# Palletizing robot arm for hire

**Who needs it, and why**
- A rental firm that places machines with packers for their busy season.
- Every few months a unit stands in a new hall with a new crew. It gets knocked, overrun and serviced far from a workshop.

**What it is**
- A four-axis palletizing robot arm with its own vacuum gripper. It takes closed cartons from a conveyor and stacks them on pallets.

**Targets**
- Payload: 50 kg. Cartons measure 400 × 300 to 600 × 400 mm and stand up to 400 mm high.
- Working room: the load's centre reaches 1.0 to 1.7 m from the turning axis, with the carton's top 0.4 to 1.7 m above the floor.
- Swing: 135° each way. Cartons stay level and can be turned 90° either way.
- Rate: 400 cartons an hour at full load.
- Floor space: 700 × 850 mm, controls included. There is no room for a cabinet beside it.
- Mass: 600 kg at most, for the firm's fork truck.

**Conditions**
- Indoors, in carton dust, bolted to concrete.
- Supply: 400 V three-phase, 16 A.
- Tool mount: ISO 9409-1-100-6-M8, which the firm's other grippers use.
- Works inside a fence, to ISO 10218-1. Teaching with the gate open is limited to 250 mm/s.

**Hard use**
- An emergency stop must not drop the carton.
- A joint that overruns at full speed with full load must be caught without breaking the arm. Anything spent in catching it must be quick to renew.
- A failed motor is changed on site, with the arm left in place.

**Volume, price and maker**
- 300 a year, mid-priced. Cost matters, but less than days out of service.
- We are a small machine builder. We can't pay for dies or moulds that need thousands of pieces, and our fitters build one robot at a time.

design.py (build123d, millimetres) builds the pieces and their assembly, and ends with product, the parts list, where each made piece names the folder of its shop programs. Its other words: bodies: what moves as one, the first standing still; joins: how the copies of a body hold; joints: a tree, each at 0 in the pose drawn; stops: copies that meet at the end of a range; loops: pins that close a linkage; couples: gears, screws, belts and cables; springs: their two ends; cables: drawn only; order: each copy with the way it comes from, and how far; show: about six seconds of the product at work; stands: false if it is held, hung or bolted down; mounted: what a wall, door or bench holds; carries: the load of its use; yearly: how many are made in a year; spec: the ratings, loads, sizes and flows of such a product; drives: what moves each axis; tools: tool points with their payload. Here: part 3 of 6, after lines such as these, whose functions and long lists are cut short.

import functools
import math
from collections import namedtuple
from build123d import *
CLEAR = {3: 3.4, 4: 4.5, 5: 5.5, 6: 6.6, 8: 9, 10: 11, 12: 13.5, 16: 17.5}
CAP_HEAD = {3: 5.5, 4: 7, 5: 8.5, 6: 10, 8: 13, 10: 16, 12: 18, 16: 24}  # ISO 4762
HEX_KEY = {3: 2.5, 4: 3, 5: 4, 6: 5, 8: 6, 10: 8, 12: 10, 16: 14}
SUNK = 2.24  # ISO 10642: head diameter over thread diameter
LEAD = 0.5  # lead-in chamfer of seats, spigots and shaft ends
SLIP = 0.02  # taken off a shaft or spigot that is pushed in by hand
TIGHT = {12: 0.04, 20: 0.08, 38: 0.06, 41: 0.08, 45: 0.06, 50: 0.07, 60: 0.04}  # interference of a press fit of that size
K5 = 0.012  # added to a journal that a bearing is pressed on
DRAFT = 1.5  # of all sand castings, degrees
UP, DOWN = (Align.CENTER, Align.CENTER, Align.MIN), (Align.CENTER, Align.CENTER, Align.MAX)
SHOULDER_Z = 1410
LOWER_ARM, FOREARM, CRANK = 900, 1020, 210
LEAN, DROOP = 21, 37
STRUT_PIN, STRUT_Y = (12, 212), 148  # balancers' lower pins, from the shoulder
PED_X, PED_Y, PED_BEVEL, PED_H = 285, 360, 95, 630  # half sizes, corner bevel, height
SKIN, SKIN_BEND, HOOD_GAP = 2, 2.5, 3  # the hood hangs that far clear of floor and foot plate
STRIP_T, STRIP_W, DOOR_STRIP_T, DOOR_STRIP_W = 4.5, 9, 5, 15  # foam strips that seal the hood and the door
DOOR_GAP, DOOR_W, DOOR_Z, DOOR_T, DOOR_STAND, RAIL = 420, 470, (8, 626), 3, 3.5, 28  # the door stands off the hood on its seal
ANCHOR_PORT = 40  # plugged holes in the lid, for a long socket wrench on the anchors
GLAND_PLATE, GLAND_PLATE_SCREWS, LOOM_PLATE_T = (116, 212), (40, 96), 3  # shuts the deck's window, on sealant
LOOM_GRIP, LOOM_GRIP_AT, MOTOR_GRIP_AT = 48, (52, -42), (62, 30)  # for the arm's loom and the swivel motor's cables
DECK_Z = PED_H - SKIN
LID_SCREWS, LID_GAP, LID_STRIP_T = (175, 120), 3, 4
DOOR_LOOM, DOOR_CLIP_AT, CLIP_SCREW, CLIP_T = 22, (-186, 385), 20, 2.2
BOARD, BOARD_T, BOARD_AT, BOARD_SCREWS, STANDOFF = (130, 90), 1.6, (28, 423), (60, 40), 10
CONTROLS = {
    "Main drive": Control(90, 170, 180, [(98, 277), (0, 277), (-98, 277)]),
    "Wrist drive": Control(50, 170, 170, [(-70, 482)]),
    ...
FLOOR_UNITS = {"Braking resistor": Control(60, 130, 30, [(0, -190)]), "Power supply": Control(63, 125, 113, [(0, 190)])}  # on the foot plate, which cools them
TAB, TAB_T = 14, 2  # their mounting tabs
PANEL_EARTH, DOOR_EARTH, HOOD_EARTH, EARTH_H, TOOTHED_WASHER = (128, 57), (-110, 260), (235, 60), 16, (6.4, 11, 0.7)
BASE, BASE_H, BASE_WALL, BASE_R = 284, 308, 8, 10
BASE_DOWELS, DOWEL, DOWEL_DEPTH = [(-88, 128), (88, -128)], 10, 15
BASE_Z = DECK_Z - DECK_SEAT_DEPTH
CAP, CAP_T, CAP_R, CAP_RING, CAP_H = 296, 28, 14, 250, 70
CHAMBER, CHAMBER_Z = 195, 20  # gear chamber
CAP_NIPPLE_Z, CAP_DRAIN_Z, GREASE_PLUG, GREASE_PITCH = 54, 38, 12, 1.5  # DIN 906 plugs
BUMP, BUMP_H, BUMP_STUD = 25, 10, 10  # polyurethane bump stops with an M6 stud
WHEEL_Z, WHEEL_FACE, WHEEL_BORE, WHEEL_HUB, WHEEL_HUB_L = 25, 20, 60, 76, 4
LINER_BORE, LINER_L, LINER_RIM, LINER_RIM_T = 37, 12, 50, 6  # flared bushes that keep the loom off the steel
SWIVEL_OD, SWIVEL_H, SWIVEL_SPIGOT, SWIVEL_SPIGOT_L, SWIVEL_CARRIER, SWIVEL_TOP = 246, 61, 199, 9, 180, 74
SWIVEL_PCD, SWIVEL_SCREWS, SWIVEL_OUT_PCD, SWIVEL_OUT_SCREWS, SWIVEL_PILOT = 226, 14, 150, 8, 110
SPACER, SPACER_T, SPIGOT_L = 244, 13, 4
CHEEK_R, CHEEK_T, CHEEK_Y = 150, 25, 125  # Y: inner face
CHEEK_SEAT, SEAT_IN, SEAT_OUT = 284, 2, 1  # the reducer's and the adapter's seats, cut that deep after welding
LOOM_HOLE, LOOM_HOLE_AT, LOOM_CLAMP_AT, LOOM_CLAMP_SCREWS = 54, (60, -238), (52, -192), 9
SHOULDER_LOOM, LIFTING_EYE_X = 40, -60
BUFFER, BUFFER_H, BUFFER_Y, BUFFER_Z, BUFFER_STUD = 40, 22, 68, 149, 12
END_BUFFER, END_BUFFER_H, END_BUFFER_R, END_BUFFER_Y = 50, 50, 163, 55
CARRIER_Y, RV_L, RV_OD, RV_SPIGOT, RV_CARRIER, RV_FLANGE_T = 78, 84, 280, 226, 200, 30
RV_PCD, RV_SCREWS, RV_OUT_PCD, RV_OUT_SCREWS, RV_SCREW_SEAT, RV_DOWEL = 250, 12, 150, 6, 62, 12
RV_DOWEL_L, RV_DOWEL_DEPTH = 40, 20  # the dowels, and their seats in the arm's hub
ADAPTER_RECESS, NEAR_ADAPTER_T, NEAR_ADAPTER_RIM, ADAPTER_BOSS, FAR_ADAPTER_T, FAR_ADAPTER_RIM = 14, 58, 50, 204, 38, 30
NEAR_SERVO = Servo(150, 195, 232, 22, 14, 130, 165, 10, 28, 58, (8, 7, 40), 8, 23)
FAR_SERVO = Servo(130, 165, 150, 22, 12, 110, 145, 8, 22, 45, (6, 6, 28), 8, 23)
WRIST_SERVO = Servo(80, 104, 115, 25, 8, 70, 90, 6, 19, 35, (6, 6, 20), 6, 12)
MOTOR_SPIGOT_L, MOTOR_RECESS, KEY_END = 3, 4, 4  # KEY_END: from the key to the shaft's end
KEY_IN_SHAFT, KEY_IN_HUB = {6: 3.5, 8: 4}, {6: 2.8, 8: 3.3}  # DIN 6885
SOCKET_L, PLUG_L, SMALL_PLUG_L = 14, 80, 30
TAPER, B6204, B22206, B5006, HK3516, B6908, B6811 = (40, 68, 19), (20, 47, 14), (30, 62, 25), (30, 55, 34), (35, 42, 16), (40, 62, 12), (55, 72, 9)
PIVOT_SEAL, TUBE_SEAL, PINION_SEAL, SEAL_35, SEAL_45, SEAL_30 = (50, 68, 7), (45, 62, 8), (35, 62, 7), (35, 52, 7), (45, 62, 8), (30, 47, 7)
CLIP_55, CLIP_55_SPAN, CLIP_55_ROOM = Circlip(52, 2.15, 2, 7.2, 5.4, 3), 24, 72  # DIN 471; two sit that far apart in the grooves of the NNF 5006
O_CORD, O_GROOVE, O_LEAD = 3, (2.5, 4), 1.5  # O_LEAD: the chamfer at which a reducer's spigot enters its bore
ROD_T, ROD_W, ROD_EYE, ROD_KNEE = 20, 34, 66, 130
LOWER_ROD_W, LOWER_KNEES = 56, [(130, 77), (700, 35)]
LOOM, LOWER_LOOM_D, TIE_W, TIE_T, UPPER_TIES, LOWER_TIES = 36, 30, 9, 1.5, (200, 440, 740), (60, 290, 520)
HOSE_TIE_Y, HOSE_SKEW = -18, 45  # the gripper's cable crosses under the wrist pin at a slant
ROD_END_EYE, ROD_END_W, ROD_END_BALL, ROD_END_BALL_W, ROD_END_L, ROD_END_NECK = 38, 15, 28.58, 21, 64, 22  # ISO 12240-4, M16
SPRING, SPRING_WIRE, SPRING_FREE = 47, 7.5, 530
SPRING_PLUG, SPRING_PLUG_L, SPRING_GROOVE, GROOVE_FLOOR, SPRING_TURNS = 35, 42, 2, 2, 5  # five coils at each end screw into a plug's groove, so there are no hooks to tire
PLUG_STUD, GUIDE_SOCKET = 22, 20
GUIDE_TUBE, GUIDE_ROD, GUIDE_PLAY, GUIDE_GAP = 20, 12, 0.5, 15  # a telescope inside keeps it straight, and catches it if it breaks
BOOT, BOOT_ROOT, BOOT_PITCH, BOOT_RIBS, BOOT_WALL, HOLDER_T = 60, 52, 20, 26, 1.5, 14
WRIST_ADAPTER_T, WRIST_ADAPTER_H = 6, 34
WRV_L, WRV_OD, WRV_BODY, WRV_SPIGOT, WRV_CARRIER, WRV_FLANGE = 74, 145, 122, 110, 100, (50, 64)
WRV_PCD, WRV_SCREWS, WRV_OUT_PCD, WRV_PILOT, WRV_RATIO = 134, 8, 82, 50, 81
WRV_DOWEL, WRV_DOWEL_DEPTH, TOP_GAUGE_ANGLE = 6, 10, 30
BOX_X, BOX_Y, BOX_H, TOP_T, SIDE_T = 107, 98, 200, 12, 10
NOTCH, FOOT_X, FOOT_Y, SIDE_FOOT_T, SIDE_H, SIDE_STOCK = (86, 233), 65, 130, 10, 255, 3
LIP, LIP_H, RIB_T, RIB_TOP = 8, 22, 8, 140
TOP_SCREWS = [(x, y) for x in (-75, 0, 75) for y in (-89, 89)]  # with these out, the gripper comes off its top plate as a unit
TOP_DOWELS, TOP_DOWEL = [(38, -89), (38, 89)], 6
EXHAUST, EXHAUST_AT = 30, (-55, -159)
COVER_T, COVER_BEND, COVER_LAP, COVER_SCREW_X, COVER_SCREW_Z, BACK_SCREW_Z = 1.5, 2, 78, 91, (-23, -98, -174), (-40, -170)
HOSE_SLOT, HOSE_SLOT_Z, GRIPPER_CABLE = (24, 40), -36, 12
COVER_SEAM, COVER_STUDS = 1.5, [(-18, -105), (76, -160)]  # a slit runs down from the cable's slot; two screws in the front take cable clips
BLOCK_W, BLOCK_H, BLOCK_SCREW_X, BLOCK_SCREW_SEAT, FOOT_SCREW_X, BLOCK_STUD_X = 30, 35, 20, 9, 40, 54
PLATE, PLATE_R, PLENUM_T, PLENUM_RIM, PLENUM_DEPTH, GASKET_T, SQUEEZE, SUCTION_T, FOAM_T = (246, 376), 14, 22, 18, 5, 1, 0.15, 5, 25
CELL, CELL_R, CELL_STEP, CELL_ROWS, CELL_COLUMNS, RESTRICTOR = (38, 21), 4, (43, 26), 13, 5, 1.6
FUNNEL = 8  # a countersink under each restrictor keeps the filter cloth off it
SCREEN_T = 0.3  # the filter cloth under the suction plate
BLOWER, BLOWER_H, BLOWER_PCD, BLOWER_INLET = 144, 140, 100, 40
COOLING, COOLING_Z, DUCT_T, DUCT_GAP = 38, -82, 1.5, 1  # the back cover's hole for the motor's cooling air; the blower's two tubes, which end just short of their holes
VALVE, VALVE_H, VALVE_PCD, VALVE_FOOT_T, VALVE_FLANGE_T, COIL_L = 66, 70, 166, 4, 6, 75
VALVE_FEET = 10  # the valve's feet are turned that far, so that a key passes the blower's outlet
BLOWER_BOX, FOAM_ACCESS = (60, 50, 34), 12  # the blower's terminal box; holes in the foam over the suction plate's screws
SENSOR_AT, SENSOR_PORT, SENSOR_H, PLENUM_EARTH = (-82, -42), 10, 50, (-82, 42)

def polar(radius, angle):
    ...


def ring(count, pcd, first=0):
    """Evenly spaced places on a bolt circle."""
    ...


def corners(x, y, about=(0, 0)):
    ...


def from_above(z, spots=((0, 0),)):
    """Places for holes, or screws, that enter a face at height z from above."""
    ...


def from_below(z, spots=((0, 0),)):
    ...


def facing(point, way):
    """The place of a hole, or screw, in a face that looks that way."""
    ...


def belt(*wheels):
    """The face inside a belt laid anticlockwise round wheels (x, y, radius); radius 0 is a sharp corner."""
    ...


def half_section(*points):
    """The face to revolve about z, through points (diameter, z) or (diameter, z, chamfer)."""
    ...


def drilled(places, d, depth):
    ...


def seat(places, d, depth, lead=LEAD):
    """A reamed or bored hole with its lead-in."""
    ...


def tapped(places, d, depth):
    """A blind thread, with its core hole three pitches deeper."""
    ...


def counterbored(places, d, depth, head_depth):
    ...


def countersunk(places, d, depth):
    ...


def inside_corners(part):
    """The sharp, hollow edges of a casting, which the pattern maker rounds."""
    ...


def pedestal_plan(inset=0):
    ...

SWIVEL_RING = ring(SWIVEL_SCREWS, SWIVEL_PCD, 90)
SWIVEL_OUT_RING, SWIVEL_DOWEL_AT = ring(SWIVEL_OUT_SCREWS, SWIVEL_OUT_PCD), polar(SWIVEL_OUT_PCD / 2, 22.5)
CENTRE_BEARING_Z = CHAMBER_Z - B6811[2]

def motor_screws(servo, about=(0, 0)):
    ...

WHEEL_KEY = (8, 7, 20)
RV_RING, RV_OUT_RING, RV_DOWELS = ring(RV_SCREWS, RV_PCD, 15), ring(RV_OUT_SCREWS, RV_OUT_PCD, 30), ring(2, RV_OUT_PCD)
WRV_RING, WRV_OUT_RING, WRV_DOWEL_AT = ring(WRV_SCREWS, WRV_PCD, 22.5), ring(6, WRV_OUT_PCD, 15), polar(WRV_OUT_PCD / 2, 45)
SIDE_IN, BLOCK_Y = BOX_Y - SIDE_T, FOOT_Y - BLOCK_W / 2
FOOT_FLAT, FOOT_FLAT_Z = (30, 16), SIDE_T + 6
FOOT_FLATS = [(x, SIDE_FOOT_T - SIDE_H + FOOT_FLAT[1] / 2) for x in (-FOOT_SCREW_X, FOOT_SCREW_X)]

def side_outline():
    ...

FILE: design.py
def side_rib():
    """Stiffens the foot; its flanks lean in for draft."""
    base, crest, foot = RIB_T / 2 + 1.5, RIB_T / 2, SIDE_FOOT_T - SIDE_H
    with BuildPart() as rib:
        with BuildSketch(Plane.XZ.offset(-foot + 1)):
            Polygon((-base, 1), (base, 1), (crest, FOOT_Y - SIDE_IN), (-crest, FOOT_Y - SIDE_IN), align=None)
        extrude(amount=foot + RIB_TOP - 1)
        with BuildSketch(Plane.YZ):
            Polygon((foot - 1, 0), (-RIB_TOP, 0), (-RIB_TOP, SIDE_T), (foot - 1, FOOT_Y - SIDE_IN - 2), align=None)
        extrude(amount=RIB_T, both=True, mode=Mode.INTERSECT)
    return rib.part


@functools.cache
def side_casting():
    """Parted at the inner face, z = 0, with stock on the top edge and under the foot."""
    with BuildPart() as side:
        extrude(side_outline(), SIDE_T, taper=DRAFT)
        with BuildSketch():
            with Locations((0, -SIDE_H - SIDE_STOCK)):
                Rectangle(2 * FOOT_X, SIDE_FOOT_T + 2 * SIDE_STOCK, align=(Align.CENTER, Align.MIN))
        extrude(amount=FOOT_Y - SIDE_IN, taper=DRAFT)
        with BuildSketch():
            with Locations((0, SIDE_STOCK - TOP_T)):
                Rectangle(2 * BOX_X, LIP_H + SIDE_STOCK, align=(Align.CENTER, Align.MAX))
        extrude(amount=-LIP, taper=DRAFT)
        add(side_rib())
        fillet(inside_corners(side.part), 3)
    return side.part


def make_near_gripper_side():
    """x forward, y up from the tool flange, z outward from the inner face."""
    with BuildPart() as side:
        add(side_casting())
        with Locations((0, -TOP_T, 0)):
            Box(3 * BOX_X, SIDE_H - TOP_T, 3 * FOOT_Y, align=(Align.CENTER, Align.MAX, Align.CENTER), mode=Mode.INTERSECT)
        tapped([facing((x, -TOP_T, y - SIDE_IN), (0, 1, 0)) for x, y in TOP_SCREWS if y > 0], 8, 15)
        seat([facing((x, -TOP_T, y - SIDE_IN), (0, 1, 0)) for x, y in TOP_DOWELS if y > 0], TOP_DOWEL, 11)
        with BuildSketch(Plane.XY.offset(FOOT_FLAT_Z)):  # flats for the screws' heads
            with Locations(*FOOT_FLATS):
                SlotOverall(*FOOT_FLAT)
        extrude(amount=FOOT_Y, mode=Mode.SUBTRACT)
        drilled([facing((x, -SIDE_H, BLOCK_Y - SIDE_IN), (0, -1, 0)) for x in (-FOOT_SCREW_X, FOOT_SCREW_X)], CLEAR[8], SIDE_FOOT_T)
        drilled(from_above(SIDE_T, [EXHAUST_AT]), EXHAUST, SIDE_T)
        drilled(from_above(SIDE_T, [(COVER_SCREW_X, y) for y in COVER_SCREW_Z]), 5, SIDE_T + LIP)  # tapped
        tapped([facing((-BOX_X, y, SIDE_T / 2), (-1, 0, 0)) for y in BACK_SCREW_Z], 4, 10)
    return side.part


def make_far_gripper_side():
    with BuildPart() as side:
        add(make_near_gripper_side().mirror(Plane.XY))
    return side.part


COVER_X = BOX_X + COVER_BEND  # inside of the front cover


def make_front_cover():
    with BuildPart() as cover:
        with BuildSketch():
            RectangleRounded(2 * (COVER_X + COVER_T), 2 * (BOX_Y + COVER_T), COVER_BEND + COVER_T)
            RectangleRounded(2 * COVER_X, 2 * BOX_Y, COVER_BEND, mode=Mode.SUBTRACT)
            with Locations((COVER_LAP, 0)):
                Rectangle(3 * BOX_X, 3 * BOX_Y, align=(Align.MAX, Align.CENTER), mode=Mode.SUBTRACT)
        extrude(amount=-BOX_H)
        with BuildSketch(Plane.YZ.offset(COVER_X)):
            with Locations((0, HOSE_SLOT_Z)):
                RectangleRounded(*HOSE_SLOT, 5)
                Rectangle(COVER_SEAM, BOX_H, align=(Align.CENTER, Align.MAX))
            with Locations(*COVER_STUDS):
                Circle(CLEAR[4] / 2)
        extrude(amount=COVER_T, mode=Mode.SUBTRACT)
        drilled([facing((COVER_SCREW_X, way * (BOX_Y + COVER_T), z), (0, way, 0)) for way in (-1, 1) for z in COVER_SCREW_Z], CLEAR[5], COVER_T)
    return cover.part


BACK_SCREWS = [(way * (BOX_Y - SIDE_T / 2), z) for way in (-1, 1) for z in BACK_SCREW_Z]


def make_back_cover():
    with BuildPart() as cover:
        with BuildSketch():
            with Locations((0, -BOX_H / 2)):
                RectangleRounded(2 * BOX_Y, BOX_H, 2)
        extrude(amount=COVER_T)
        drilled(from_above(COVER_T, BACK_SCREWS), CLEAR[4], COVER_T)
        drilled(from_above(COVER_T, [(0, COOLING_Z)]), COOLING, COVER_T)
    return cover.part


BLOCK_STUD_Z = BLOCK_H - 10


def make_spacer_block():
    """Its outer face looks toward -y."""
    with BuildPart() as block:
        Box(2 * FOOT_X, BLOCK_W, BLOCK_H, align=UP)
        counterbored(from_above(BLOCK_H, [(-BLOCK_SCREW_X, 0), (BLOCK_SCREW_X, 0)]), 6, BLOCK_H, BLOCK_SCREW_SEAT)
        tapped(from_above(BLOCK_H, [(-FOOT_SCREW_X, 0), (FOOT_SCREW_X, 0)]), 8, 18)
        tapped([facing((x, -BLOCK_W / 2, BLOCK_STUD_Z), (0, -1, 0)) for x in (-BLOCK_STUD_X, BLOCK_STUD_X)], 6, 12)
    return block.part


RIM_X, RIM_Y = (size / 2 - PLENUM_RIM / 2 for size in PLATE)
PLATE_SCREWS = [(x, row * CELL_STEP[1]) for x in (-RIM_X, RIM_X) for row in (-5.5, -1.5, 1.5, 5.5)] + corners(1.5 * CELL_STEP[0], RIM_Y)  # between the cells
PLENUM_POCKET = tuple(size - 2 * PLENUM_RIM for size in PLATE)
BLOCK_SCREWS, VALVE_SCREWS, BLOWER_SCREWS = corners(BLOCK_SCREW_X, BLOCK_Y), ring(3, VALVE_PCD, VALVE_FEET), ring(3, BLOWER_PCD, 30)
CELLS = [((column - (CELL_COLUMNS - 1) / 2) * CELL_STEP[0], (row - (CELL_ROWS - 1) / 2) * CELL_STEP[1]) for row in range(CELL_ROWS) for column in range(CELL_COLUMNS)]


def make_plenum():
    roof = PLENUM_T - PLENUM_DEPTH
    with BuildPart() as plenum:
        with BuildSketch():
            RectangleRounded(*PLATE, PLATE_R)
        extrude(amount=PLENUM_T)
        with BuildSketch():
            RectangleRounded(*PLENUM_POCKET, 11)
        extrude(amount=PLENUM_DEPTH, mode=Mode.SUBTRACT)
        tapped(from_below(0, PLATE_SCREWS), 5, 12)
        drilled(from_above(PLENUM_T), BLOWER_INLET, roof)
        tapped(from_above(PLENUM_T, [*BLOCK_SCREWS, *VALVE_SCREWS, PLENUM_EARTH]), 6, 11)  # blind, so that no screw lets air in
        drilled(from_above(PLENUM_T, [SENSOR_AT]), SENSOR_PORT, roof)  # tapped
    return plenum.part


def make_plenum_gasket():
    with BuildPart() as gasket:
        with BuildSketch():
            RectangleRounded(*PLATE, PLATE_R)
            RectangleRounded(*PLENUM_POCKET, 11, mode=Mode.SUBTRACT)
        extrude(amount=GASKET_T)
        drilled(from_above(GASKET_T, PLATE_SCREWS), CLEAR[5], GASKET_T)
    return gasket.part


def pad_layer(thick):
    with BuildSketch() as outline:
        RectangleRounded(*PLATE, PLATE_R)
    extrude(outline.sketch, thick)

def make_suction_plate():
    """One flow restrictor to each cell, so that uncovered cells leak little."""
    with BuildPart() as plate:
        pad_layer(SUCTION_T)
        with Locations(*from_below(0, CELLS)):
            CounterSinkHole(RESTRICTOR / 2, FUNNEL / 2, SUCTION_T, 90)
        countersunk(from_below(0, PLATE_SCREWS), 5, SUCTION_T)
    return plate.part


def make_filter_screen():
    """Woven polyester, 0.1 mesh, which the pad's glue seals between the cells. It keeps carton dust out of restrictors, valves and blower, and is brushed clean from below."""
    with BuildPart() as screen:
        pad_layer(SCREEN_T)
        drilled(from_above(SCREEN_T, PLATE_SCREWS), FOAM_ACCESS, SCREEN_T)
    return screen.part


def make_foam_pad():
    with BuildPart() as foam:
        pad_layer(FOAM_T)
        with BuildSketch():
            with Locations(*CELLS):
                RectangleRounded(*CELL, CELL_R)
        extrude(amount=FOAM_T, mode=Mode.SUBTRACT)
        drilled(from_above(FOAM_T, PLATE_SCREWS), FOAM_ACCESS, FOAM_T)  # so that plate and pad come off as one
    return foam.part


# ================================================================ bought: fasteners
def socket(d, top, key):
    with BuildSketch(Plane.XY.offset(top)) as hexagon:
        RegularPolygon(key / 2, 6, major_radius=False)
    extrude(hexagon.sketch, -0.5 * d, mode=Mode.SUBTRACT)


@functools.cache
def make_cap_screw(d, length):
    """ISO 4762."""
    with BuildPart() as screw:
        revolve(half_section((0, -length), (d, -length, 0.6), (d, 0), (CAP_HEAD[d], 0), (CAP_HEAD[d], d, 0.09 * d), (0, d)), Axis.Z)
        socket(d, d, HEX_KEY[d])
    return screw.part


@functools.cache
def make_button_screw(d, length):
    """ISO 7380."""
    head, high = {3: 5.7, 4: 7.6, 5: 9.5, 6: 10.5, 10: 17.5}[d], 0.55 * d
    with BuildPart() as screw:
        revolve(half_section((0, -length), (d, -length, 0.5), (d, 0), (head, 0), (head, 0.15 * high), (0.9 * head, 0.4 * high), (0.72 * head, 0.75 * high), (0.45 * head, high), (0, high)), Axis.Z)
        socket(0.7 * d, high, {3: 2, 4: 2.5, 5: 3, 6: 4, 10: 6}[d])
    return screw.part


@functools.cache
def make_sunk_screw(d, length):
    """ISO 10642."""
    with BuildPart() as screw:
        revolve(half_section((0, -length), (d, -length, 0.1 * d), (d, (1 - SUNK) * d / 2), (SUNK * d, 0), (0, 0)), Axis.Z)
        socket(0.8 * d, 0, {5: 3, 8: 5}[d])
    return screw.part


@functools.cache
def make_nut(d, flats, high):
    with BuildPart() as nut:
        with BuildSketch():
            RegularPolygon(flats / 2, 6, major_radius=False)
            Circle(d / 2, mode=Mode.SUBTRACT)
        extrude(amount=high)
    return nut.part


@functools.cache
def make_dowel(d, length):
    """ISO 2338."""
    with BuildPart() as dowel:
        revolve(half_section((0, 0), (d, 0, d / 10), (d, length, d / 10), (0, length)), Axis.Z)
    return dowel.part


def make_pull_dowel():
    """ISO 8735; its thread, for the puller, is at the top."""
    with BuildPart() as dowel:
        add(make_dowel(RV_DOWEL, RV_DOWEL_L))
        drilled(from_above(RV_DOWEL_L), 6, 12)
    return dowel.part


def make_ring(bore, outside, thick):
    """A shim, or a thread insert."""
    with BuildPart() as plain:
        revolve(half_section((bore, 0), (outside, 0), (outside, thick), (bore, thick)), Axis.Z)
    return plain.part


def make_lock_nut(d, flats, high, top):
    """ISO 10511."""
    with BuildPart() as nut:
        add(make_nut(d, flats, high))
        revolve(half_section((d, high), (0.94 * flats, high), (0.8 * flats, top), (d, top)), Axis.Z)
    return nut.part


@functools.cache
def make_earth_stud(shank=10):
    """A threaded post with its clamping nut, for a ring terminal; without a shank it is welded on."""
    with BuildPart() as stud:
        with BuildSketch():
            RegularPolygon(5, 6, major_radius=False)
        extrude(amount=EARTH_H - 5)
        Cylinder(3, EARTH_H, align=UP)
        if shank:
            Cylinder(3, shank, align=DOWN)
        else:
            Cylinder(8, 2, align=UP)
    return stud.part


def make_toothed_washer():
    bore, outside, thick = TOOTHED_WASHER
    with BuildPart() as washer:
        with BuildSketch():
            Circle(outside / 2)
            Circle(bore / 2, mode=Mode.SUBTRACT)
            with PolarLocations(outside / 2, 8):
                Rectangle(2, 1.6, mode=Mode.SUBTRACT)
        extrude(amount=thick)
    return washer.part


def make_standoff():
    with BuildPart() as standoff:
        with BuildSketch():
            RegularPolygon(2.75, 6, major_radius=False)
        extrude(amount=STANDOFF)
        Cylinder(1.5, 5, align=DOWN)
        drilled(from_above(STANDOFF), 3, 7)
    return standoff.part


def key_shape(size, shaft, middle):
    """A DIN 6885 A key as it lies in a shaft along z, on the +x side."""
    width, high, length = size
    with BuildPart() as key:
        with BuildSketch(Plane.YZ.offset(shaft / 2 - KEY_IN_SHAFT[width])):
            with Locations((0, middle)):
                SlotOverall(length, width, rotation=90)
        extrude(amount=high)
    return key.part


def make_motor_key(servo):
    return key_shape(servo.key, servo.shaft, KEY_END + servo.key[2] / 2 - servo.shaft_l)


def make_wheel_key():
    return key_shape(WHEEL_KEY, WHEEL_BORE, WHEEL_Z + (WHEEL_FACE - WHEEL_HUB_L) / 2)


def make_grease_nipple():
    """DIN 71412 A, M6."""
    with BuildPart() as nipple:
        revolve(half_section((0, -5.5), (6, -5.5, 0.5), (6, 3), (4.8, 5), (4.8, 7), (6.5, 8), (6.5, 9), (4.3, 10.5), (0, 10.5)), Axis.Z)
        with BuildSketch():
            RegularPolygon(3.5, 6, major_radius=False)
        extrude(amount=3)
    return nipple.part


def make_grease_plug():
    """DIN 906; it sits flush."""
    with BuildPart() as plug:
        revolve(half_section((0, -10), (GREASE_PLUG, -10, 0.9), (GREASE_PLUG, 0, 0.9), (0, 0)), Axis.Z)
        socket(10, 0, 6)
    return plug.part


def make_cheek_grommet():
    """Its flange lies on the cheek's inner face, z = 0."""
    with BuildPart() as grommet:
        revolve(half_section((SHOULDER_LOOM, -3, 1), (LOOM_HOLE + 8, -3, 1), (LOOM_HOLE + 8, 0), (LOOM_HOLE, 0), (LOOM_HOLE, CHEEK_T), (SHOULDER_LOOM, CHEEK_T, 1)), Axis.Z)
    return grommet.part


def make_loom_grip():
    lip, top = LOOM_GRIP + 6, LOOM_PLATE_T
    with BuildPart() as grip:
        revolve(half_section((LINER_BORE, -5, 1), (lip, -5, 2), (lip, 0), (LOOM_GRIP, 0), (LOOM_GRIP, top), (lip, top), (lip, top + 5, 2), (LINER_BORE, top + 5, 1)), Axis.Z)
    return grip.part


def make_port_plug():
    """Snaps into the lid, whose face is z = 0."""
    with BuildPart() as plug:
        revolve(half_section((0, 0), (ANCHOR_PORT - 3, 0), (ANCHOR_PORT - 3, -7), (ANCHOR_PORT - 1, -7), (ANCHOR_PORT + 1, -SKIN), (ANCHOR_PORT, -SKIN), (ANCHOR_PORT, 0), (ANCHOR_PORT + 5, 0), (ANCHOR_PORT + 3, 1), (0, 1)), Axis.Z)
    return plug.part


def foam_strip(outside, inside, height):
    """Drawn as sold, so into the sheet that squeezes it."""
    with BuildPart() as strip:
        extrude(outside - inside, height, dir=(0, 0, 1))
    return strip.part


def make_foot_seal():
    return foam_strip(pedestal_plan(SKIN + HOOD_GAP - STRIP_T), pedestal_plan(SKIN + HOOD_GAP), STRIP_W)


def make_lid_seal():
    return foam_strip(RectangleRounded(BASE + 2 * LID_STRIP_T, BASE + 2 * LID_STRIP_T, BASE_R + LID_STRIP_T), RectangleRounded(BASE, BASE, BASE_R), PED_H - BASE_Z)


def make_door_seal():
    width, height = DOOR_GAP + 4, DECK_Z - HOOD_GAP - 2 * RAIL + 4
    return foam_strip(Rectangle(width + 2 * DOOR_STRIP_W, height + 2 * DOOR_STRIP_W), Rectangle(width, height), DOOR_STRIP_T)


def make_cover_grommet():
    with BuildPart() as grommet:
        for z, thick, lip in ((-2, 2, 2), (0, COVER_T, 0), (COVER_T, 2, 2)):
            with BuildSketch(Plane.XY.offset(z)):
                RectangleRounded(HOSE_SLOT[0] + 2 * lip, HOSE_SLOT[1] + 2 * lip, 5 + lip)
                Circle(GRIPPER_CABLE / 2, mode=Mode.SUBTRACT)
            extrude(amount=thick)
    return grommet.part


def stud_buffer(d, high, edge, thread, stud):
    """Polyurethane, bonded to a steel foot with a stud."""
    with BuildPart() as buffer:
        revolve(half_section((0, -stud), (thread, -stud, 0.6), (thread, 0), (d, 0), (d, high, edge), (0, high)), Axis.Z)
    return buffer.part


def make_buffer():
    return stud_buffer(BUFFER, BUFFER_H, 4, 8, BUFFER_STUD)


def make_end_buffer():
    return stud_buffer(END_BUFFER, END_BUFFER_H, 3, 10, BUFFER_STUD)


def make_bump_stop():
    return stud_buffer(BUMP, BUMP_H, 1, 6, BUMP_STUD)


CLIP_RISE = DOOR_LOOM / 2 + 2.8


def make_p_clip():
    """With its rubber lining; the loom runs along y."""
    with BuildPart() as clip:
        with BuildSketch(Plane.XZ):
            Rectangle(CLIP_SCREW + 7.5, CLIP_T, align=(Align.MIN, Align.MIN))
            with Locations((0, CLIP_RISE)):
                Circle(CLIP_RISE)
                Circle(DOOR_LOOM / 2, mode=Mode.SUBTRACT)
        extrude(amount=7.5, both=True)
        drilled(from_above(CLIP_T, [(CLIP_SCREW, 0)]), CLEAR[6], CLIP_T)
    return clip.part


def cable_tie(*wheels):
    """Round wheels (y, z, radius), of which the first is the cable."""
    with BuildPart() as tie:
        with BuildSketch(Plane.YZ):
            add(belt(*[(u, v, r + TIE_T) for u, v, r in wheels]))
            with Locations((wheels[0][0] + wheels[0][2] + 3, wheels[0][1])):
                Rectangle(6, 10)
            add(belt(*wheels), mode=Mode.SUBTRACT)
        extrude(amount=TIE_W / 2, both=True)
    return tie.part


UPPER_LOOM, LOWER_LOOM = (0, (ROD_T + LOOM) / 2), ((LOWER_ROD_W + LOWER_LOOM_D) / 2, (ROD_T - LOWER_LOOM_D) / 2)  # the loom's middle, across each rod; the lower one stays outside the crank's sweep
HOSE_DROP = (B6204[0] + GRIPPER_CABLE) / 2


def make_upper_tie():
    return cable_tie((*UPPER_LOOM, LOOM / 2), *[(*corner, 0) for corner in corners(ROD_W / 2, ROD_T / 2)[2:]])


def make_lower_tie():
    return cable_tie((*LOWER_LOOM, LOWER_LOOM_D / 2), *[(*corner, 0) for corner in corners(LOWER_ROD_W / 2, ROD_T / 2)[1:3]])


def make_hose_tie():
    """Hangs the gripper's cable from the wrist pin; it lies square to the cable and aslant on the pin."""
    pin, skew = (B6204[0] - SLIP) / 2, math.radians(HOSE_SKEW)
    spread = pin / math.cos(skew) - pin + TIE_W / 2 * math.tan(skew)
    return cable_tie((HOSE_DROP, 0, GRIPPER_CABLE / 2), (0, spread, pin), (0, -spread, pin))


# ================================================================ bought: bearings and seals
def ball_track(size):
    bore, outside, width = size
    return (bore + outside) / 4, min(0.15 * (outside - bore), 0.3 * width)


@functools.cache
def make_inner_ring(size):
    """With its balls."""
    (bore, outside, width), (track, ball) = size, ball_track(size)
    land = bore + 0.32 * (outside - bore)
    with BuildPart() as inner:
        revolve(half_section((bore, 0, 0.3), (land, 0), (land, width), (bore, width, 0.3)), Axis.Z)
        with Locations(*from_above(width / 2, ring(int(1.7 * track / ball), 2 * track))):
            Sphere(ball)
    return inner.part


@functools.cache
def make_outer_ring(size):
    """With its two seals."""
    (bore, outside, width), (track, ball) = size, ball_track(size)
    lip, land = bore + 0.32 * (outside - bore) + 0.2, outside - 0.32 * (outside - bore)
    with BuildPart() as outer:
        revolve(half_section((land, 0), (outside, 0, 0.3), (outside, width, 0.3), (land, width), (land, width - 0.6), (lip, width - 0.6), (lip, width - 1.4), (land, width - 1.4),
                             (land, 1.4), (lip, 1.4), (lip, 0.6), (land, 0.6)), Axis.Z)
        with Locations((0, 0, width / 2)):
            Torus(track, ball + 0.04, mode=Mode.SUBTRACT)
    return outer.part


RACE, BARREL, BARRELS, BARREL_LEAN = 55, 8, 15, 12  # of the 22206


@functools.cache
def make_roller_inner():
    """With its two rows of barrel rollers; z = 0 is its middle."""
    bore, half = B22206[0], B22206[2] / 2
    with BuildPart() as inner:
        revolve(half_section((bore, -half, 0.5), (bore + 9, -half), (bore + 9, 2.5 - half), (bore + 12, 0), (bore + 9, half - 2.5), (bore + 9, half), (bore, half, 0.5)), Axis.Z)
        with Locations(*[Rot(0, 0, 360 * k / BARRELS) * Rot(0, row * BARREL_LEAN, 0) * Pos((RACE - BARREL) / 2 + 0.2, 0) for k in range(BARRELS) for row in (-1, 1)]):
            Cylinder(BARREL / 2, BARREL)
        Sphere(RACE / 2 - 0.04, mode=Mode.INTERSECT)
    return inner.part


@functools.cache
def make_roller_outer():
    """With its two seals."""
    outside, half, lip, land = B22206[1], B22206[2] / 2, B22206[0] + 9.2, RACE - 4
    with BuildPart() as race:
        Sphere(RACE / 2)
        Box(outside, outside, 2 * half - 2.8, mode=Mode.INTERSECT)
    with BuildPart() as outer:
        revolve(half_section((land, -half), (outside, -half, 0.5), (outside, half, 0.5), (land, half), (land, half - 0.6), (lip, half - 0.6), (lip, 0.6 - half), (land, 0.6 - half)), Axis.Z)
        add(race.part, mode=Mode.SUBTRACT)
    return outer.part


TWIN_RACES, TWIN_ROLLER_L, TWIN_ROLLERS, TWIN_RIBS = (37, 49), 10, 20, (40, 46)  # of the NNF 5006


def make_twin_inner():
    """With its two rows of cylindrical rollers; z = 0 is its middle."""
    bore, half, (race, outer_race), rib, row = B5006[0], B5006[2] / 2, TWIN_RACES, TWIN_RIBS[0], TWIN_ROLLER_L + 2
    with BuildPart() as inner:
        revolve(half_section((bore, -half, 0.5), (rib, -half), (rib, -row), (race + 0.2, -row), (race + 0.2, row), (rib, row), (rib, half), (bore, half, 0.5)), Axis.Z)
        with Locations(*[place for side in (-1, 1) for place in from_above(side * (row - TWIN_ROLLER_L / 2), ring(TWIN_ROLLERS, (race + outer_race) / 2))]):
            Cylinder((outer_race - race) / 4, TWIN_ROLLER_L)
    return inner.part


def make_twin_outer():
    """With its middle rib, two seals and two circlip grooves."""
    outside, face, race, lip, groove = B5006[1], B5006[2] / 2 - 0.5, TWIN_RACES[1] + 0.04, TWIN_RIBS[0] + 0.2, CLIP_55_SPAN / 2
    half = [(outside, groove), (CLIP_55.groove, groove), (CLIP_55.groove, groove + CLIP_55.slot), (outside, groove + CLIP_55.slot), (outside, face), (race, face), (race, face - 0.5), (lip, face - 0.5), (lip, face - 2), (race, face - 2),
            (race, 1.95), (TWIN_RIBS[1], 1.95)]
    with BuildPart() as outer:
        revolve(half_section(*half, *[(d, -z) for d, z in half[::-1]]), Axis.Z)
    return outer.part


NEEDLE, NEEDLES = 2.5, 26  # of the HK 3516


def make_needle_cup():
    """With its needles, which run on the shaft itself."""
    bore, outside, width = HK3516
    race = bore + 2 * NEEDLE - 0.2
    with BuildPart() as cup:
        revolve(half_section((bore + 1, 0), (outside, 0, 0.5), (outside, width, 0.5), (bore + 1, width), (bore + 1, width - 1), (race, width - 1), (race, 1), (bore + 1, 1)), Axis.Z)
        with Locations(*from_above(width / 2, ring(NEEDLES, bore + NEEDLE))):
            Cylinder(NEEDLE / 2, width - 4)
    return cup.part


CUP_W, ROLLERS, ROLLER, CUP_ANGLE, ROLLER_LEAN, ROLLER_APEX, ROLLER_REACH = 14.5, 22, 6.6, 13.856, 12.358, -114.304, 126.157  # of the 32008


def make_taper_cup():
    slope = math.tan(math.radians(CUP_ANGLE))
    with BuildPart() as cup:
        revolve(half_section((0.08 - 2 * ROLLER_APEX * slope, 0), (TAPER[1], 0, 1), (TAPER[1], CUP_W), (0.08 + 2 * (CUP_W - ROLLER_APEX) * slope, CUP_W)), Axis.Z)
    return cup.part


def make_taper_cone():
    bore, _, width = TAPER
    half = math.radians(CUP_ANGLE - ROLLER_LEAN)
    slope, long, low, high = math.tan(math.radians(ROLLER_LEAN) - half), 0.68 * width, 0.13 * width, 0.81 * width
    small, large = (2 * (z - ROLLER_APEX) * slope + 0.1 for z in (low, high))
    with BuildPart() as cone:
        revolve(half_section((bore, 0), (small + 0.24 * ROLLER, 0), (small + 0.24 * ROLLER, low), (small, low), (large, high), (large + 0.7 * ROLLER, high), (large + 0.7 * ROLLER, width), (bore, width, 1)), Axis.Z)
        with Locations(*[Rot(0, 0, 360 * k / ROLLERS) * Pos(0, 0, ROLLER_APEX) * Rot(0, ROLLER_LEAN, 0) * Pos(0, 0, ROLLER_REACH) for k in range(ROLLERS)]):
            Cone((ROLLER_REACH - long / 2) * math.tan(half), (ROLLER_REACH + long / 2) * math.tan(half), long)
    return cone.part


@functools.cache
def make_lip_seal(size):
    """DIN 3760 A; its open side, toward the grease, is at z = width."""
    shaft, outside, w = size
    room = outside - shaft
    case = [(0.93, 0), (1, 0.1), (1, 0.9), (0.93, 1), (0.76, 1), (0.72, 0.95), (0.72, 0.28)]
    lip = [(0.3, 0.28), (0.25, 0.42), (0.36, 0.8), (0.3, 0.95), (0.23, 0.95), (0, 0.72), (0.205, 0.28), (0.22, 0)]
    with BuildPart() as seal:
        revolve(half_section(*[(shaft + a * room, b * w) for a, b in case], *[(shaft + 2 * a * w, b * w) for a, b in lip]), Axis.Z)
    return seal.part


def o_ring_bore(spigot):
    return spigot - 2 * O_GROOVE[0]


@functools.cache
def make_o_ring(spigot):
    with BuildPart() as o_ring:
        Torus((o_ring_bore(spigot) + O_CORD) / 2, O_CORD / 2)
    return o_ring.part


@functools.cache
def make_circlip(clip):
    outer, hole = clip.groove / 2, 2.5
    with BuildPart() as circlip:
        with BuildSketch():
            Circle(outer)
            with Locations((0, -0.2 * clip.back)):
                Circle(outer - 0.8 * clip.back, mode=Mode.SUBTRACT)
            lugs = [polar(outer - clip.lug / 2 - 0.4, side * math.degrees((clip.gap / 2 + hole) / (outer - clip.lug / 2)) - 90) for side in (-1, 1)]
            with Locations(*lugs):
                Circle(clip.lug / 2)
            Rectangle(clip.gap, 2 * outer, align=(Align.CENTER, Align.MAX), mode=Mode.SUBTRACT)
            with Locations(*lugs):
                Circle(hole / 2, mode=Mode.SUBTRACT)
        extrude(amount=clip.thick)
    return circlip.part


def make_shaft_circlip(clip):
    inner, hole = clip.groove / 2, 2.5
    lugs = [polar(inner + clip.lug / 2 + 0.1, side * math.degrees((clip.gap / 2 + hole) / (inner + clip.lug / 2)) - 90) for side in (-1, 1)]
    with BuildPart() as circlip:
        with BuildSketch():
            with Locations((0, 0.2 * clip.back)):
                Circle(inner + 0.8 * clip.back)
            with Locations(*lugs):
                Circle(clip.lug / 2)
                Circle(hole / 2, mode=Mode.SUBTRACT)
            Circle(inner, mode=Mode.SUBTRACT)
            Rectangle(clip.gap, clip.groove, align=(Align.CENTER, Align.MAX), mode=Mode.SUBTRACT)
        extrude(amount=clip.thick)
    return circlip.part


# ================================================================ bought: servo motors (flange face at z = 0, shaft toward -z)
def servo_rooms(servo):
    """Heights of the stator, the brake and its disc, and the bore of the frame."""
    return (servo.flange + 12, 0.62 * servo.body), (0.7 * servo.body, servo.body - 12), 0.74 * servo.body, 0.8 * servo.frame


def servo_sockets(servo):
    """Power and brake, then encoder: thread, place across and height. Small sockets stand side by side."""
    height = servo.body - servo.plug
    return ((servo.plug, 0, height), (12, 0, height - 0.25 * servo.body)) if servo.plug > 12 else ((12, -14, height), (12, 14, height))


def make_servo_frame(servo):
    bore, journal = servo_rooms(servo)[3], servo.shaft + 6.06
    with BuildPart() as frame:
        with BuildSketch():
            Rectangle(servo.frame, servo.frame)
            Circle(servo.corner / 2, mode=Mode.INTERSECT)
        extrude(amount=servo.flange)
        with BuildSketch(Plane.XY.offset(servo.flange)):
            Rectangle(servo.frame, servo.frame)
            Circle(0.58 * servo.frame, mode=Mode.INTERSECT)
            with Locations(*motor_screws(servo)):  # channels for the screws' key
                Circle(CAP_HEAD[servo.screw] / 2 + 2, mode=Mode.SUBTRACT)
        extrude(amount=servo.body - servo.flange)
        Cylinder(servo.spigot / 2, MOTOR_SPIGOT_L, align=DOWN)
        for z in (servo.flange + 8, 0.7 * servo.body):  # seams between end shield, stator and brake housing
            with BuildSketch(Plane.XY.offset(z)):
                Rectangle(servo.frame, servo.frame)
                add(Rectangle(servo.frame - 2, servo.frame - 2, mode=Mode.PRIVATE) & Circle(0.58 * servo.frame - 1, mode=Mode.PRIVATE), mode=Mode.SUBTRACT)
            extrude(amount=1.5, mode=Mode.SUBTRACT)
        for d, across, height in servo_sockets(servo):
            with Locations(facing((across, -servo.frame / 2, height), (0, -1, 0))):
                Box(d + 4, d + 4, 3, align=UP)
                Cylinder(d / 2, SOCKET_L, align=UP)
        drilled(from_above(servo.flange, motor_screws(servo)), CLEAR[servo.screw], servo.flange)
        drilled(from_above(servo.body - 12), bore, servo.body - 12 - servo.flange - 2)
        drilled(from_above(servo.body), journal, servo.body + MOTOR_SPIGOT_L)
    return frame.part


def make_servo_stator(servo):
    (low, high), _, _, bore = servo_rooms(servo)
    gap, heads = 0.47 * servo.frame, 0.72 * servo.frame
    with BuildPart() as stator:
        revolve(half_section((gap, low), (gap + 6, low), (gap + 6, low - 8, 2), (heads, low - 8, 2), (heads, low), (bore, low), (bore, high), (heads, high), (heads, high + 8, 2), (gap + 6, high + 8, 2), (gap + 6, high), (gap, high)), Axis.Z)
    return stator.part


def make_servo_brake(servo):
    _, (low, high), disc, bore = servo_rooms(servo)
    hole, slot = servo.shaft + 10, 0.6 * servo.frame + 2
    with BuildPart() as brake:
        revolve(half_section((hole, low), (bore, low), (bore, high), (hole, high), (hole, disc + 4.2), (slot, disc + 4.2), (slot, disc - 0.2), (hole, disc - 0.2)), Axis.Z)
    return brake.part


def make_servo_encoder(servo):
    """The rear cover with the reading head and its board."""
    cover, z = 0.66 * servo.frame, servo.body
    with BuildPart() as encoder:
        revolve(half_section((cover - 5, z), (cover, z), (cover, z + servo.cap, 4), (0, z + servo.cap), (0, z + servo.cap - 2.5), (30, z + servo.cap - 2.5), (30, z + 11), (0, z + 11), (0, z + 9.4), (42, z + 9.4),
                             (42, z + servo.cap - 2.5), (cover - 5, z + servo.cap - 2.5, 3)), Axis.Z)
        with Locations(*from_above(z + servo.cap, ring(4, cover - 16, 45))):  # its screws' heads
            Cone(3.5, 2.5, 2, align=UP)
    return encoder.part


def make_servo_rotor(servo):
    (low, high), _, disc, _ = servo_rooms(servo)
    journal, core, lining, start = servo.shaft + 6, 0.47 * servo.frame - 1.5, 0.6 * servo.frame, servo.flange + 2.1
    with BuildPart() as rotor:
        revolve(half_section((0, -servo.shaft_l), (servo.shaft, -servo.shaft_l, LEAD), (servo.shaft, -MOTOR_SPIGOT_L), (journal, -MOTOR_SPIGOT_L), (journal, start), (journal + 4, start), (journal + 4, low), (core, low), (core, high),
                             (journal, high), (journal, disc), (lining, disc), (lining, disc + 4), (journal, disc + 4), (journal, servo.body + 0.1), (38, servo.body + 0.1), (38, servo.body + 8), (0, servo.body + 8)), Axis.Z)
        add(make_motor_key(servo), mode=Mode.SUBTRACT)
        drilled(from_below(-servo.shaft_l), servo.end_screw, 20)
    return rotor.part


def plug_length(thread):
    return (PLUG_L if thread > 16 else SMALL_PLUG_L) + 9


@functools.cache
def make_plug(thread):
    """A keyed circular plug; its coupling nut starts at z = 0."""
    length, grip = plug_length(thread), thread + 5
    with BuildPart() as plug:
        revolve(half_section((thread, 0), (grip + 2, 0, 1), (grip + 2, 0.3 * length, 1), (grip - 1, 0.3 * length), (grip - 1, 0.75 * length), (grip + 1, 0.75 * length), (grip + 1, 0.9 * length), (0.7 * grip, length), (0, length), (0, 9), (thread, 9)), Axis.Z)
    return plug.part


ANGLE_PLUG = (18, 30)  # its outlet: how far out from the coupling nut's start, and how far aside


@functools.cache
def make_angle_plug():
    """A keyed M12 plug whose cable leaves along y."""
    out, aside = ANGLE_PLUG
    with BuildPart() as plug:
        revolve(half_section((12, 0), (19, 0, 1), (19, 10, 1), (16, 10), (16, out + 8, 2), (0, out + 8), (0, 9), (12, 9)), Axis.Z)
        with Locations(facing((0, 0, out), (0, 1, 0))):
            Cylinder(7, aside, align=UP)
    return plug.part


# ================================================================ bought: cycloidal reducers
RV_FLANGE_Z = CHEEK_Y + SEAT_IN - CARRIER_Y
RV_FACE_Z = CHEEK_Y + CHEEK_T - SEAT_OUT - CARRIER_Y  # the cheek's outer seat, where the adapter sits
RV_O_RING_Z, SWIVEL_O_RING_Z, WRV_O_RING_Z = RV_L - 6, -SWIVEL_SPIGOT_L / 2, WRV_L - 5
InputGear = namedtuple("InputGear", "servo face hub pinion end")
NEAR_INPUT, FAR_INPUT = InputGear(NEAR_SERVO, RV_FACE_Z + NEAR_ADAPTER_T, SEAL_45[0], 24, 24), InputGear(FAR_SERVO, RV_FACE_Z + FAR_ADAPTER_T, SEAL_35[0], 24, 24)
WRIST_INPUT = InputGear(WRIST_SERVO, WRV_FLANGE[1] + WRIST_ADAPTER_H, SEAL_30[0], 14, 30)


def o_ring_groove(spigot, z):
    return [(spigot, z - O_GROOVE[1] / 2), (o_ring_bore(spigot), z - O_GROOVE[1] / 2), (o_ring_bore(spigot), z + O_GROOVE[1] / 2), (spigot, z + O_GROOVE[1] / 2)]


def pin_ring(carrier, low, high, play=0):
    """The step, between the two main bearings, by which the case holds the carrier."""
    return [(carrier + play, low - play / 2), (carrier - 10 + play, low - play / 2 + 2), (carrier - 10 + play, high + play / 2 - 2), (carrier + play, high + play / 2)]


def make_shoulder_case():
    flange = RV_FLANGE_Z - RV_FLANGE_T
    with BuildPart() as case:
        revolve(half_section((RV_CARRIER + 0.1, 6), (RV_SPIGOT, 6, 1), (RV_SPIGOT, flange), (RV_OD, flange, 1), (RV_OD, RV_FLANGE_Z, 1), (RV_SPIGOT, RV_FLANGE_Z), *o_ring_groove(RV_SPIGOT, RV_O_RING_Z), (RV_SPIGOT, RV_L, 1),
                             (RV_CARRIER + 0.1, RV_L), *pin_ring(RV_CARRIER + 0.1, 24.1, 57.9)[::-1]), Axis.Z)
        drilled(from_above(RV_FLANGE_Z, RV_RING), 10, RV_FLANGE_T)
    return case.part


def make_shoulder_carrier():
    with BuildPart() as carrier:
        revolve(half_section((0, 0), (RV_CARRIER, 0, 1), *pin_ring(RV_CARRIER, 24, 58), (RV_CARRIER, RV_L, 1), (48, RV_L), (48, 44), (NEAR_INPUT.pinion + 0.5, 44), (NEAR_INPUT.pinion + 0.5, 12), (0, 12)), Axis.Z)
        counterbored(from_above(RV_L, RV_OUT_RING), 16, RV_L, RV_L - RV_SCREW_SEAT)
        drilled(from_above(RV_L, RV_DOWELS), RV_DOWEL, RV_L)
        drilled(from_above(RV_L, RV_DOWELS), RV_DOWEL + 2, RV_L - 25)
    return carrier.part


def make_input_gear(gear):
    servo, top = gear.servo, gear.face - MOTOR_RECESS - 1
    floor, width = gear.face - servo.shaft_l, servo.key[0]
    with BuildPart() as pinion:
        revolve(half_section((CLEAR[servo.end_screw], gear.end), (gear.pinion, gear.end, 1), (gear.pinion, floor - 7), (gear.hub, floor - 7, 1.5), (gear.hub, top), (servo.shaft, top, LEAD), (servo.shaft, floor), (CLEAR[servo.end_screw], floor)), Axis.Z)
        with Locations((0, 0, top)):
            Box(servo.shaft / 2 + KEY_IN_HUB[width], width, top - floor - 2, align=(Align.MIN, Align.CENTER, Align.MAX), mode=Mode.SUBTRACT)
    return pinion.part


CENTRE_PINION, CENTRE_BORE, CENTRE_TOP = 70, 48, 40  # from the case's seat


def make_swivel_case():
    low = -SWIVEL_SPIGOT_L
    with BuildPart() as case:
        revolve(half_section((SWIVEL_CARRIER + 0.1, low), (SWIVEL_SPIGOT, low, 1), *o_ring_groove(SWIVEL_SPIGOT, SWIVEL_O_RING_Z), (SWIVEL_SPIGOT, 0), (SWIVEL_OD, 0, 1), (SWIVEL_OD, SWIVEL_H, 1.5), (SWIVEL_CARRIER + 0.1, SWIVEL_H),
                             *pin_ring(SWIVEL_CARRIER + 0.1, 12.1, 41.9)[::-1]), Axis.Z)
        drilled(from_above(SWIVEL_H, SWIVEL_RING), CLEAR[10], SWIVEL_H)
        drilled(from_above(SWIVEL_H, ring(SWIVEL_SCREWS, SWIVEL_OD + 24, 90 + 180 / SWIVEL_SCREWS)), 30, SWIVEL_H)  # flutes between the screws
    return case.part


def make_swivel_carrier():
    low, recess = -SWIVEL_SPIGOT_L, SWIVEL_TOP - SPIGOT_L - 1
    with BuildPart() as carrier:
        revolve(half_section((CENTRE_PINION + 0.5, low), (SWIVEL_CARRIER, low, 1), *pin_ring(SWIVEL_CARRIER, 12, 42), (SWIVEL_CARRIER, SWIVEL_TOP, 1), (SWIVEL_PILOT, SWIVEL_TOP, LEAD), (SWIVEL_PILOT, recess), (CENTRE_BORE + 2, recess),
                             (CENTRE_BORE + 2, CENTRE_TOP + 0.1), (B6811[0] + 0.06, CENTRE_TOP + 0.1), (B6811[0] + 0.06, 16), (CENTRE_PINION + 0.5, 16)), Axis.Z)
        drilled(from_above(SWIVEL_TOP, SWIVEL_OUT_RING), 12, 26)
        drilled(from_above(SWIVEL_TOP, [SWIVEL_DOWEL_AT]), DOWEL, 13)
    return carrier.part


def make_centre_gear():
    """In the cap's coordinates: journal, the wheel's seat, and the pinion that drives the reducer's planets."""
    seat_z, shoulder = WHEEL_Z - WHEEL_HUB_L, WHEEL_Z + WHEEL_FACE
    with BuildPart() as gear:
        revolve(half_section((CENTRE_BORE, CENTRE_BEARING_Z), (B6811[0] + K5, CENTRE_BEARING_Z, LEAD), (B6811[0] + K5, CHAMBER_Z), (WHEEL_BORE, CHAMBER_Z, LEAD), (WHEEL_BORE, shoulder), (CENTRE_PINION, shoulder), (CENTRE_PINION, CAP_H + 15),
                             (B6811[0], CAP_H + 15), (B6811[0], CAP_H + CENTRE_TOP, 1), (CENTRE_BORE, CAP_H + CENTRE_TOP)), Axis.Z)
        add(make_wheel_key(), mode=Mode.SUBTRACT)
    return gear.part


def make_wrist_case():
    low, high = WRV_FLANGE
    with BuildPart() as case:
        revolve(half_section((WRV_CARRIER + 0.1, 8), (WRV_BODY, 8, 2), (WRV_BODY, low), (WRV_OD, low, 1), (WRV_OD, high, LEAD), (WRV_SPIGOT, high), *o_ring_groove(WRV_SPIGOT, WRV_O_RING_Z), (WRV_SPIGOT, WRV_L, 1), (WRV_CARRIER + 0.1, WRV_L),
                             *pin_ring(WRV_CARRIER + 0.1, 26.1, 51.9)[::-1]), Axis.Z)
        drilled(from_above(high, WRV_RING), CLEAR[6], high - low)
        drilled(from_above(low, ring(2 * WRV_SCREWS, WRV_BODY + 8)), 14, low)  # flutes
    return case.part


def make_wrist_carrier():
    with BuildPart() as carrier:
        revolve(half_section((0, SPIGOT_L + 1), (WRV_PILOT, SPIGOT_L + 1), (WRV_PILOT, 0, LEAD), (WRV_CARRIER, 0, 1), *pin_ring(WRV_CARRIER, 26, 52), (WRV_CARRIER, WRV_L, 1), (33, WRV_L), (33, 54), (WRIST_INPUT.pinion + 0.5, 54),
                             (WRIST_INPUT.pinion + 0.5, 20), (0, 20)), Axis.Z)
        drilled(from_below(0, WRV_OUT_RING), 8, 20)
        drilled(from_below(0, [WRV_DOWEL_AT]), WRV_DOWEL, WRV_DOWEL_DEPTH)
    return carrier.part


# ================================================================ balancers (z from the lower pin toward the elbow)
ELBOW_AT = (LOWER_ARM * math.sin(math.radians(LEAN)), SHOULDER_Z + LOWER_ARM * math.cos(math.radians(LEAN)))

STRUT_AT = (STRUT_PIN[0], SHOULDER_Z + STRUT_PIN[1])
STRUT_L = math.dist(STRUT_AT, ELBOW_AT)
SPRING_Z = ROD_END_L + HOLDER_T  # from a pin to the spring's end
SPRING_L, SPRING_BORE = STRUT_L - 2 * SPRING_Z, SPRING - 2 * SPRING_WIRE
GUIDE_Z = SPRING_Z + SPRING_PLUG_L - GUIDE_SOCKET  # from a pin to the floor of a plug's socket
GUIDE_L = round(STRUT_L - GUIDE_Z - SPRING_Z - SPRING_PLUG_L - GUIDE_GAP)
STUD_RELIEF, GROOVE_RELIEF = (13, 4), (SPRING_PLUG - 2 * SPRING_GROOVE - 1, 8)  # behind the plugs' M16 threads, and behind their grooves


def make_rod_end():
    with BuildPart() as body:
        Cylinder(ROD_END_EYE / 2, ROD_END_W, rotation=(90, 0, 0))
        fillet(body.edges().filter_by(GeomType.CIRCLE), 2)
        with Locations((0, 0, -ROD_END_L)):
            Cylinder(ROD_END_NECK / 2, ROD_END_L - 17, align=UP)
        with BuildSketch(Plane.XY.offset(-ROD_END_L)):
            RegularPolygon(ROD_END_NECK / 2 + 0.1, 6, major_radius=False)
        extrude(amount=8)
        drilled(from_below(-ROD_END_L), 16, 28)
        Sphere(ROD_END_BALL / 2 + 0.03, mode=Mode.SUBTRACT)
    return body.part


def make_rod_end_ball():
    with BuildPart() as ball:
        Sphere(ROD_END_BALL / 2)
        Box(ROD_END_EYE, ROD_END_BALL_W, ROD_END_EYE, mode=Mode.INTERSECT)
        Cylinder(8, ROD_END_BALL_W, rotation=(90, 0, 0), mode=Mode.SUBTRACT)
    return ball.part


def make_balancer_spring():
    with BuildPart() as spring:
        add(make_ring(SPRING_BORE, SPRING, SPRING_L))
        drilled(from_below(0) + from_above(SPRING_L), SPRING_PLUG, SPRING_PLUG_L)
    return spring.part


def spring_plug_blank(guide):
    """z = 0 is the spring's end; above it the boot's seat, a flange, and the rod end's stud."""
    socket_d, cuff, top, low = guide - TIGHT[guide], BOOT_ROOT - 2, HOLDER_T + PLUG_STUD, -SPRING_PLUG_L
    return half_section((socket_d, low, LEAD), (SPRING_PLUG, low, 2), (SPRING_PLUG, 0), (cuff, 0, 1), (cuff, HOLDER_T - 4), (BOOT_ROOT + 3, HOLDER_T - 4), (BOOT_ROOT + 3, HOLDER_T, 1), (16, HOLDER_T), (16, top, 1.5), (0, top),
                        (0, low + GUIDE_SOCKET), (socket_d, low + GUIDE_SOCKET))


def spring_groove():
    """One right-hand turn, with flanks at 45 degrees, from z = 0."""
    root, top = SPRING_PLUG - 2 * SPRING_GROOVE, SPRING_GROOVE + 0.5
    section = half_section((root, -GROOVE_FLOOR / 2), (root + 2 * top, -GROOVE_FLOOR / 2 - top), (root + 2 * top, GROOVE_FLOOR / 2 + top), (root, GROOVE_FLOOR / 2))
    with BuildPart() as groove:
        sweep(section, Edge.make_helix(SPRING_WIRE, SPRING_WIRE, root / 2), is_frenet=True)
    return groove.part


def make_spring_plug(guide):
    with BuildPart() as plug:
        revolve(spring_plug_blank(guide), Axis.Z)
        for turn in range(-1, SPRING_TURNS):
            add(Pos(0, 0, turn * SPRING_WIRE - SPRING_PLUG_L) * spring_groove(), mode=Mode.SUBTRACT)
        with Locations((0, 0, -GROOVE_RELIEF[1])):
            add(make_ring(GROOVE_RELIEF[0], SPRING_PLUG, GROOVE_RELIEF[1]), mode=Mode.SUBTRACT)
        with Locations((0, 0, HOLDER_T)):
            add(make_ring(STUD_RELIEF[0], 16, STUD_RELIEF[1]), mode=Mode.SUBTRACT)
    return plug.part


def make_lower_spring_plug():
    return make_spring_plug(GUIDE_TUBE)


def make_upper_spring_plug():
    return make_spring_plug(GUIDE_ROD)


def make_balancer_tube():
    with BuildPart() as tube:
        add(make_ring(GUIDE_ROD + GUIDE_PLAY, GUIDE_TUBE, GUIDE_L))
    return tube.part


def make_balancer_rod():
    with BuildPart() as rod:
        revolve(half_section((0, 0), (GUIDE_ROD, 0, 1), (GUIDE_ROD, GUIDE_L, 1), (0, GUIDE_L)), Axis.Z)
    return rod.part


def make_boot():
    """Hangs from its cuff at z = 0 and slides over the spring."""
    folds = [(BOOT - 1 if k % 4 > 1 else BOOT_ROOT, -(k // 4) * BOOT_PITCH - (0, 3, 9, 14)[k % 4]) for k in range(4 * BOOT_RIBS + 1)]
    outside = [(BOOT_ROOT, HOLDER_T - 4), *folds[1:]]
    with BuildPart() as boot:
        revolve(half_section(*outside[::-1], *[(d - 2 * BOOT_WALL - 0.4, z) for d, z in outside]), Axis.Z)
    return boot.part


# ================================================================ bought: electrics and vacuum
TERMINAL_T = 10


@functools.cache
def make_control(name):
    """A cased unit with two mounting tabs and two blocks of plug-in terminals on its front."""
    unit = (CONTROLS | FLOOR_UNITS)[name]
    with BuildPart() as case:
        Box(unit.width, unit.height, unit.depth, align=UP)
        chamfer(case.edges().group_by(Axis.Z)[-1], 2)
        Box(min(unit.width, 40), unit.height + 2 * TAB, TAB_T, align=UP)
        with Locations(*from_above(unit.depth, [(0, way * unit.height / 4) for way in (-1, 1)])):
            Box(unit.width - 8, unit.height / 2 - 10, TERMINAL_T, align=UP)
        if "drive" in name:  # heat sink
            with Locations(*from_above(6, [(x, 0) for x in range(6 - unit.width // 2, unit.width // 2 - 4, 8)])):
                Box(4, unit.height, 40, align=UP, mode=Mode.SUBTRACT)
        drilled(from_above(TAB_T, [(0, way * (unit.height + TAB) / 2) for way in (-1, 1)]), CLEAR[4], TAB_T)
    return case.part


def panel_fitting(*outside, thread, behind, bore=0):
    """A round fitting that seats on the door at z = 0, with its thread through it."""
    with BuildPart() as fitting:
        revolve(half_section((bore, -behind), (thread, -behind), (thread, 0), *outside, (bore, outside[-1][1])), Axis.Z)
    return fitting.part


def make_stop_button():
    return panel_fitting((29.5, 0), (29.5, 11), (20, 11), (20, 20), (40, 20), (40, 39, 7), thread=22, behind=47)
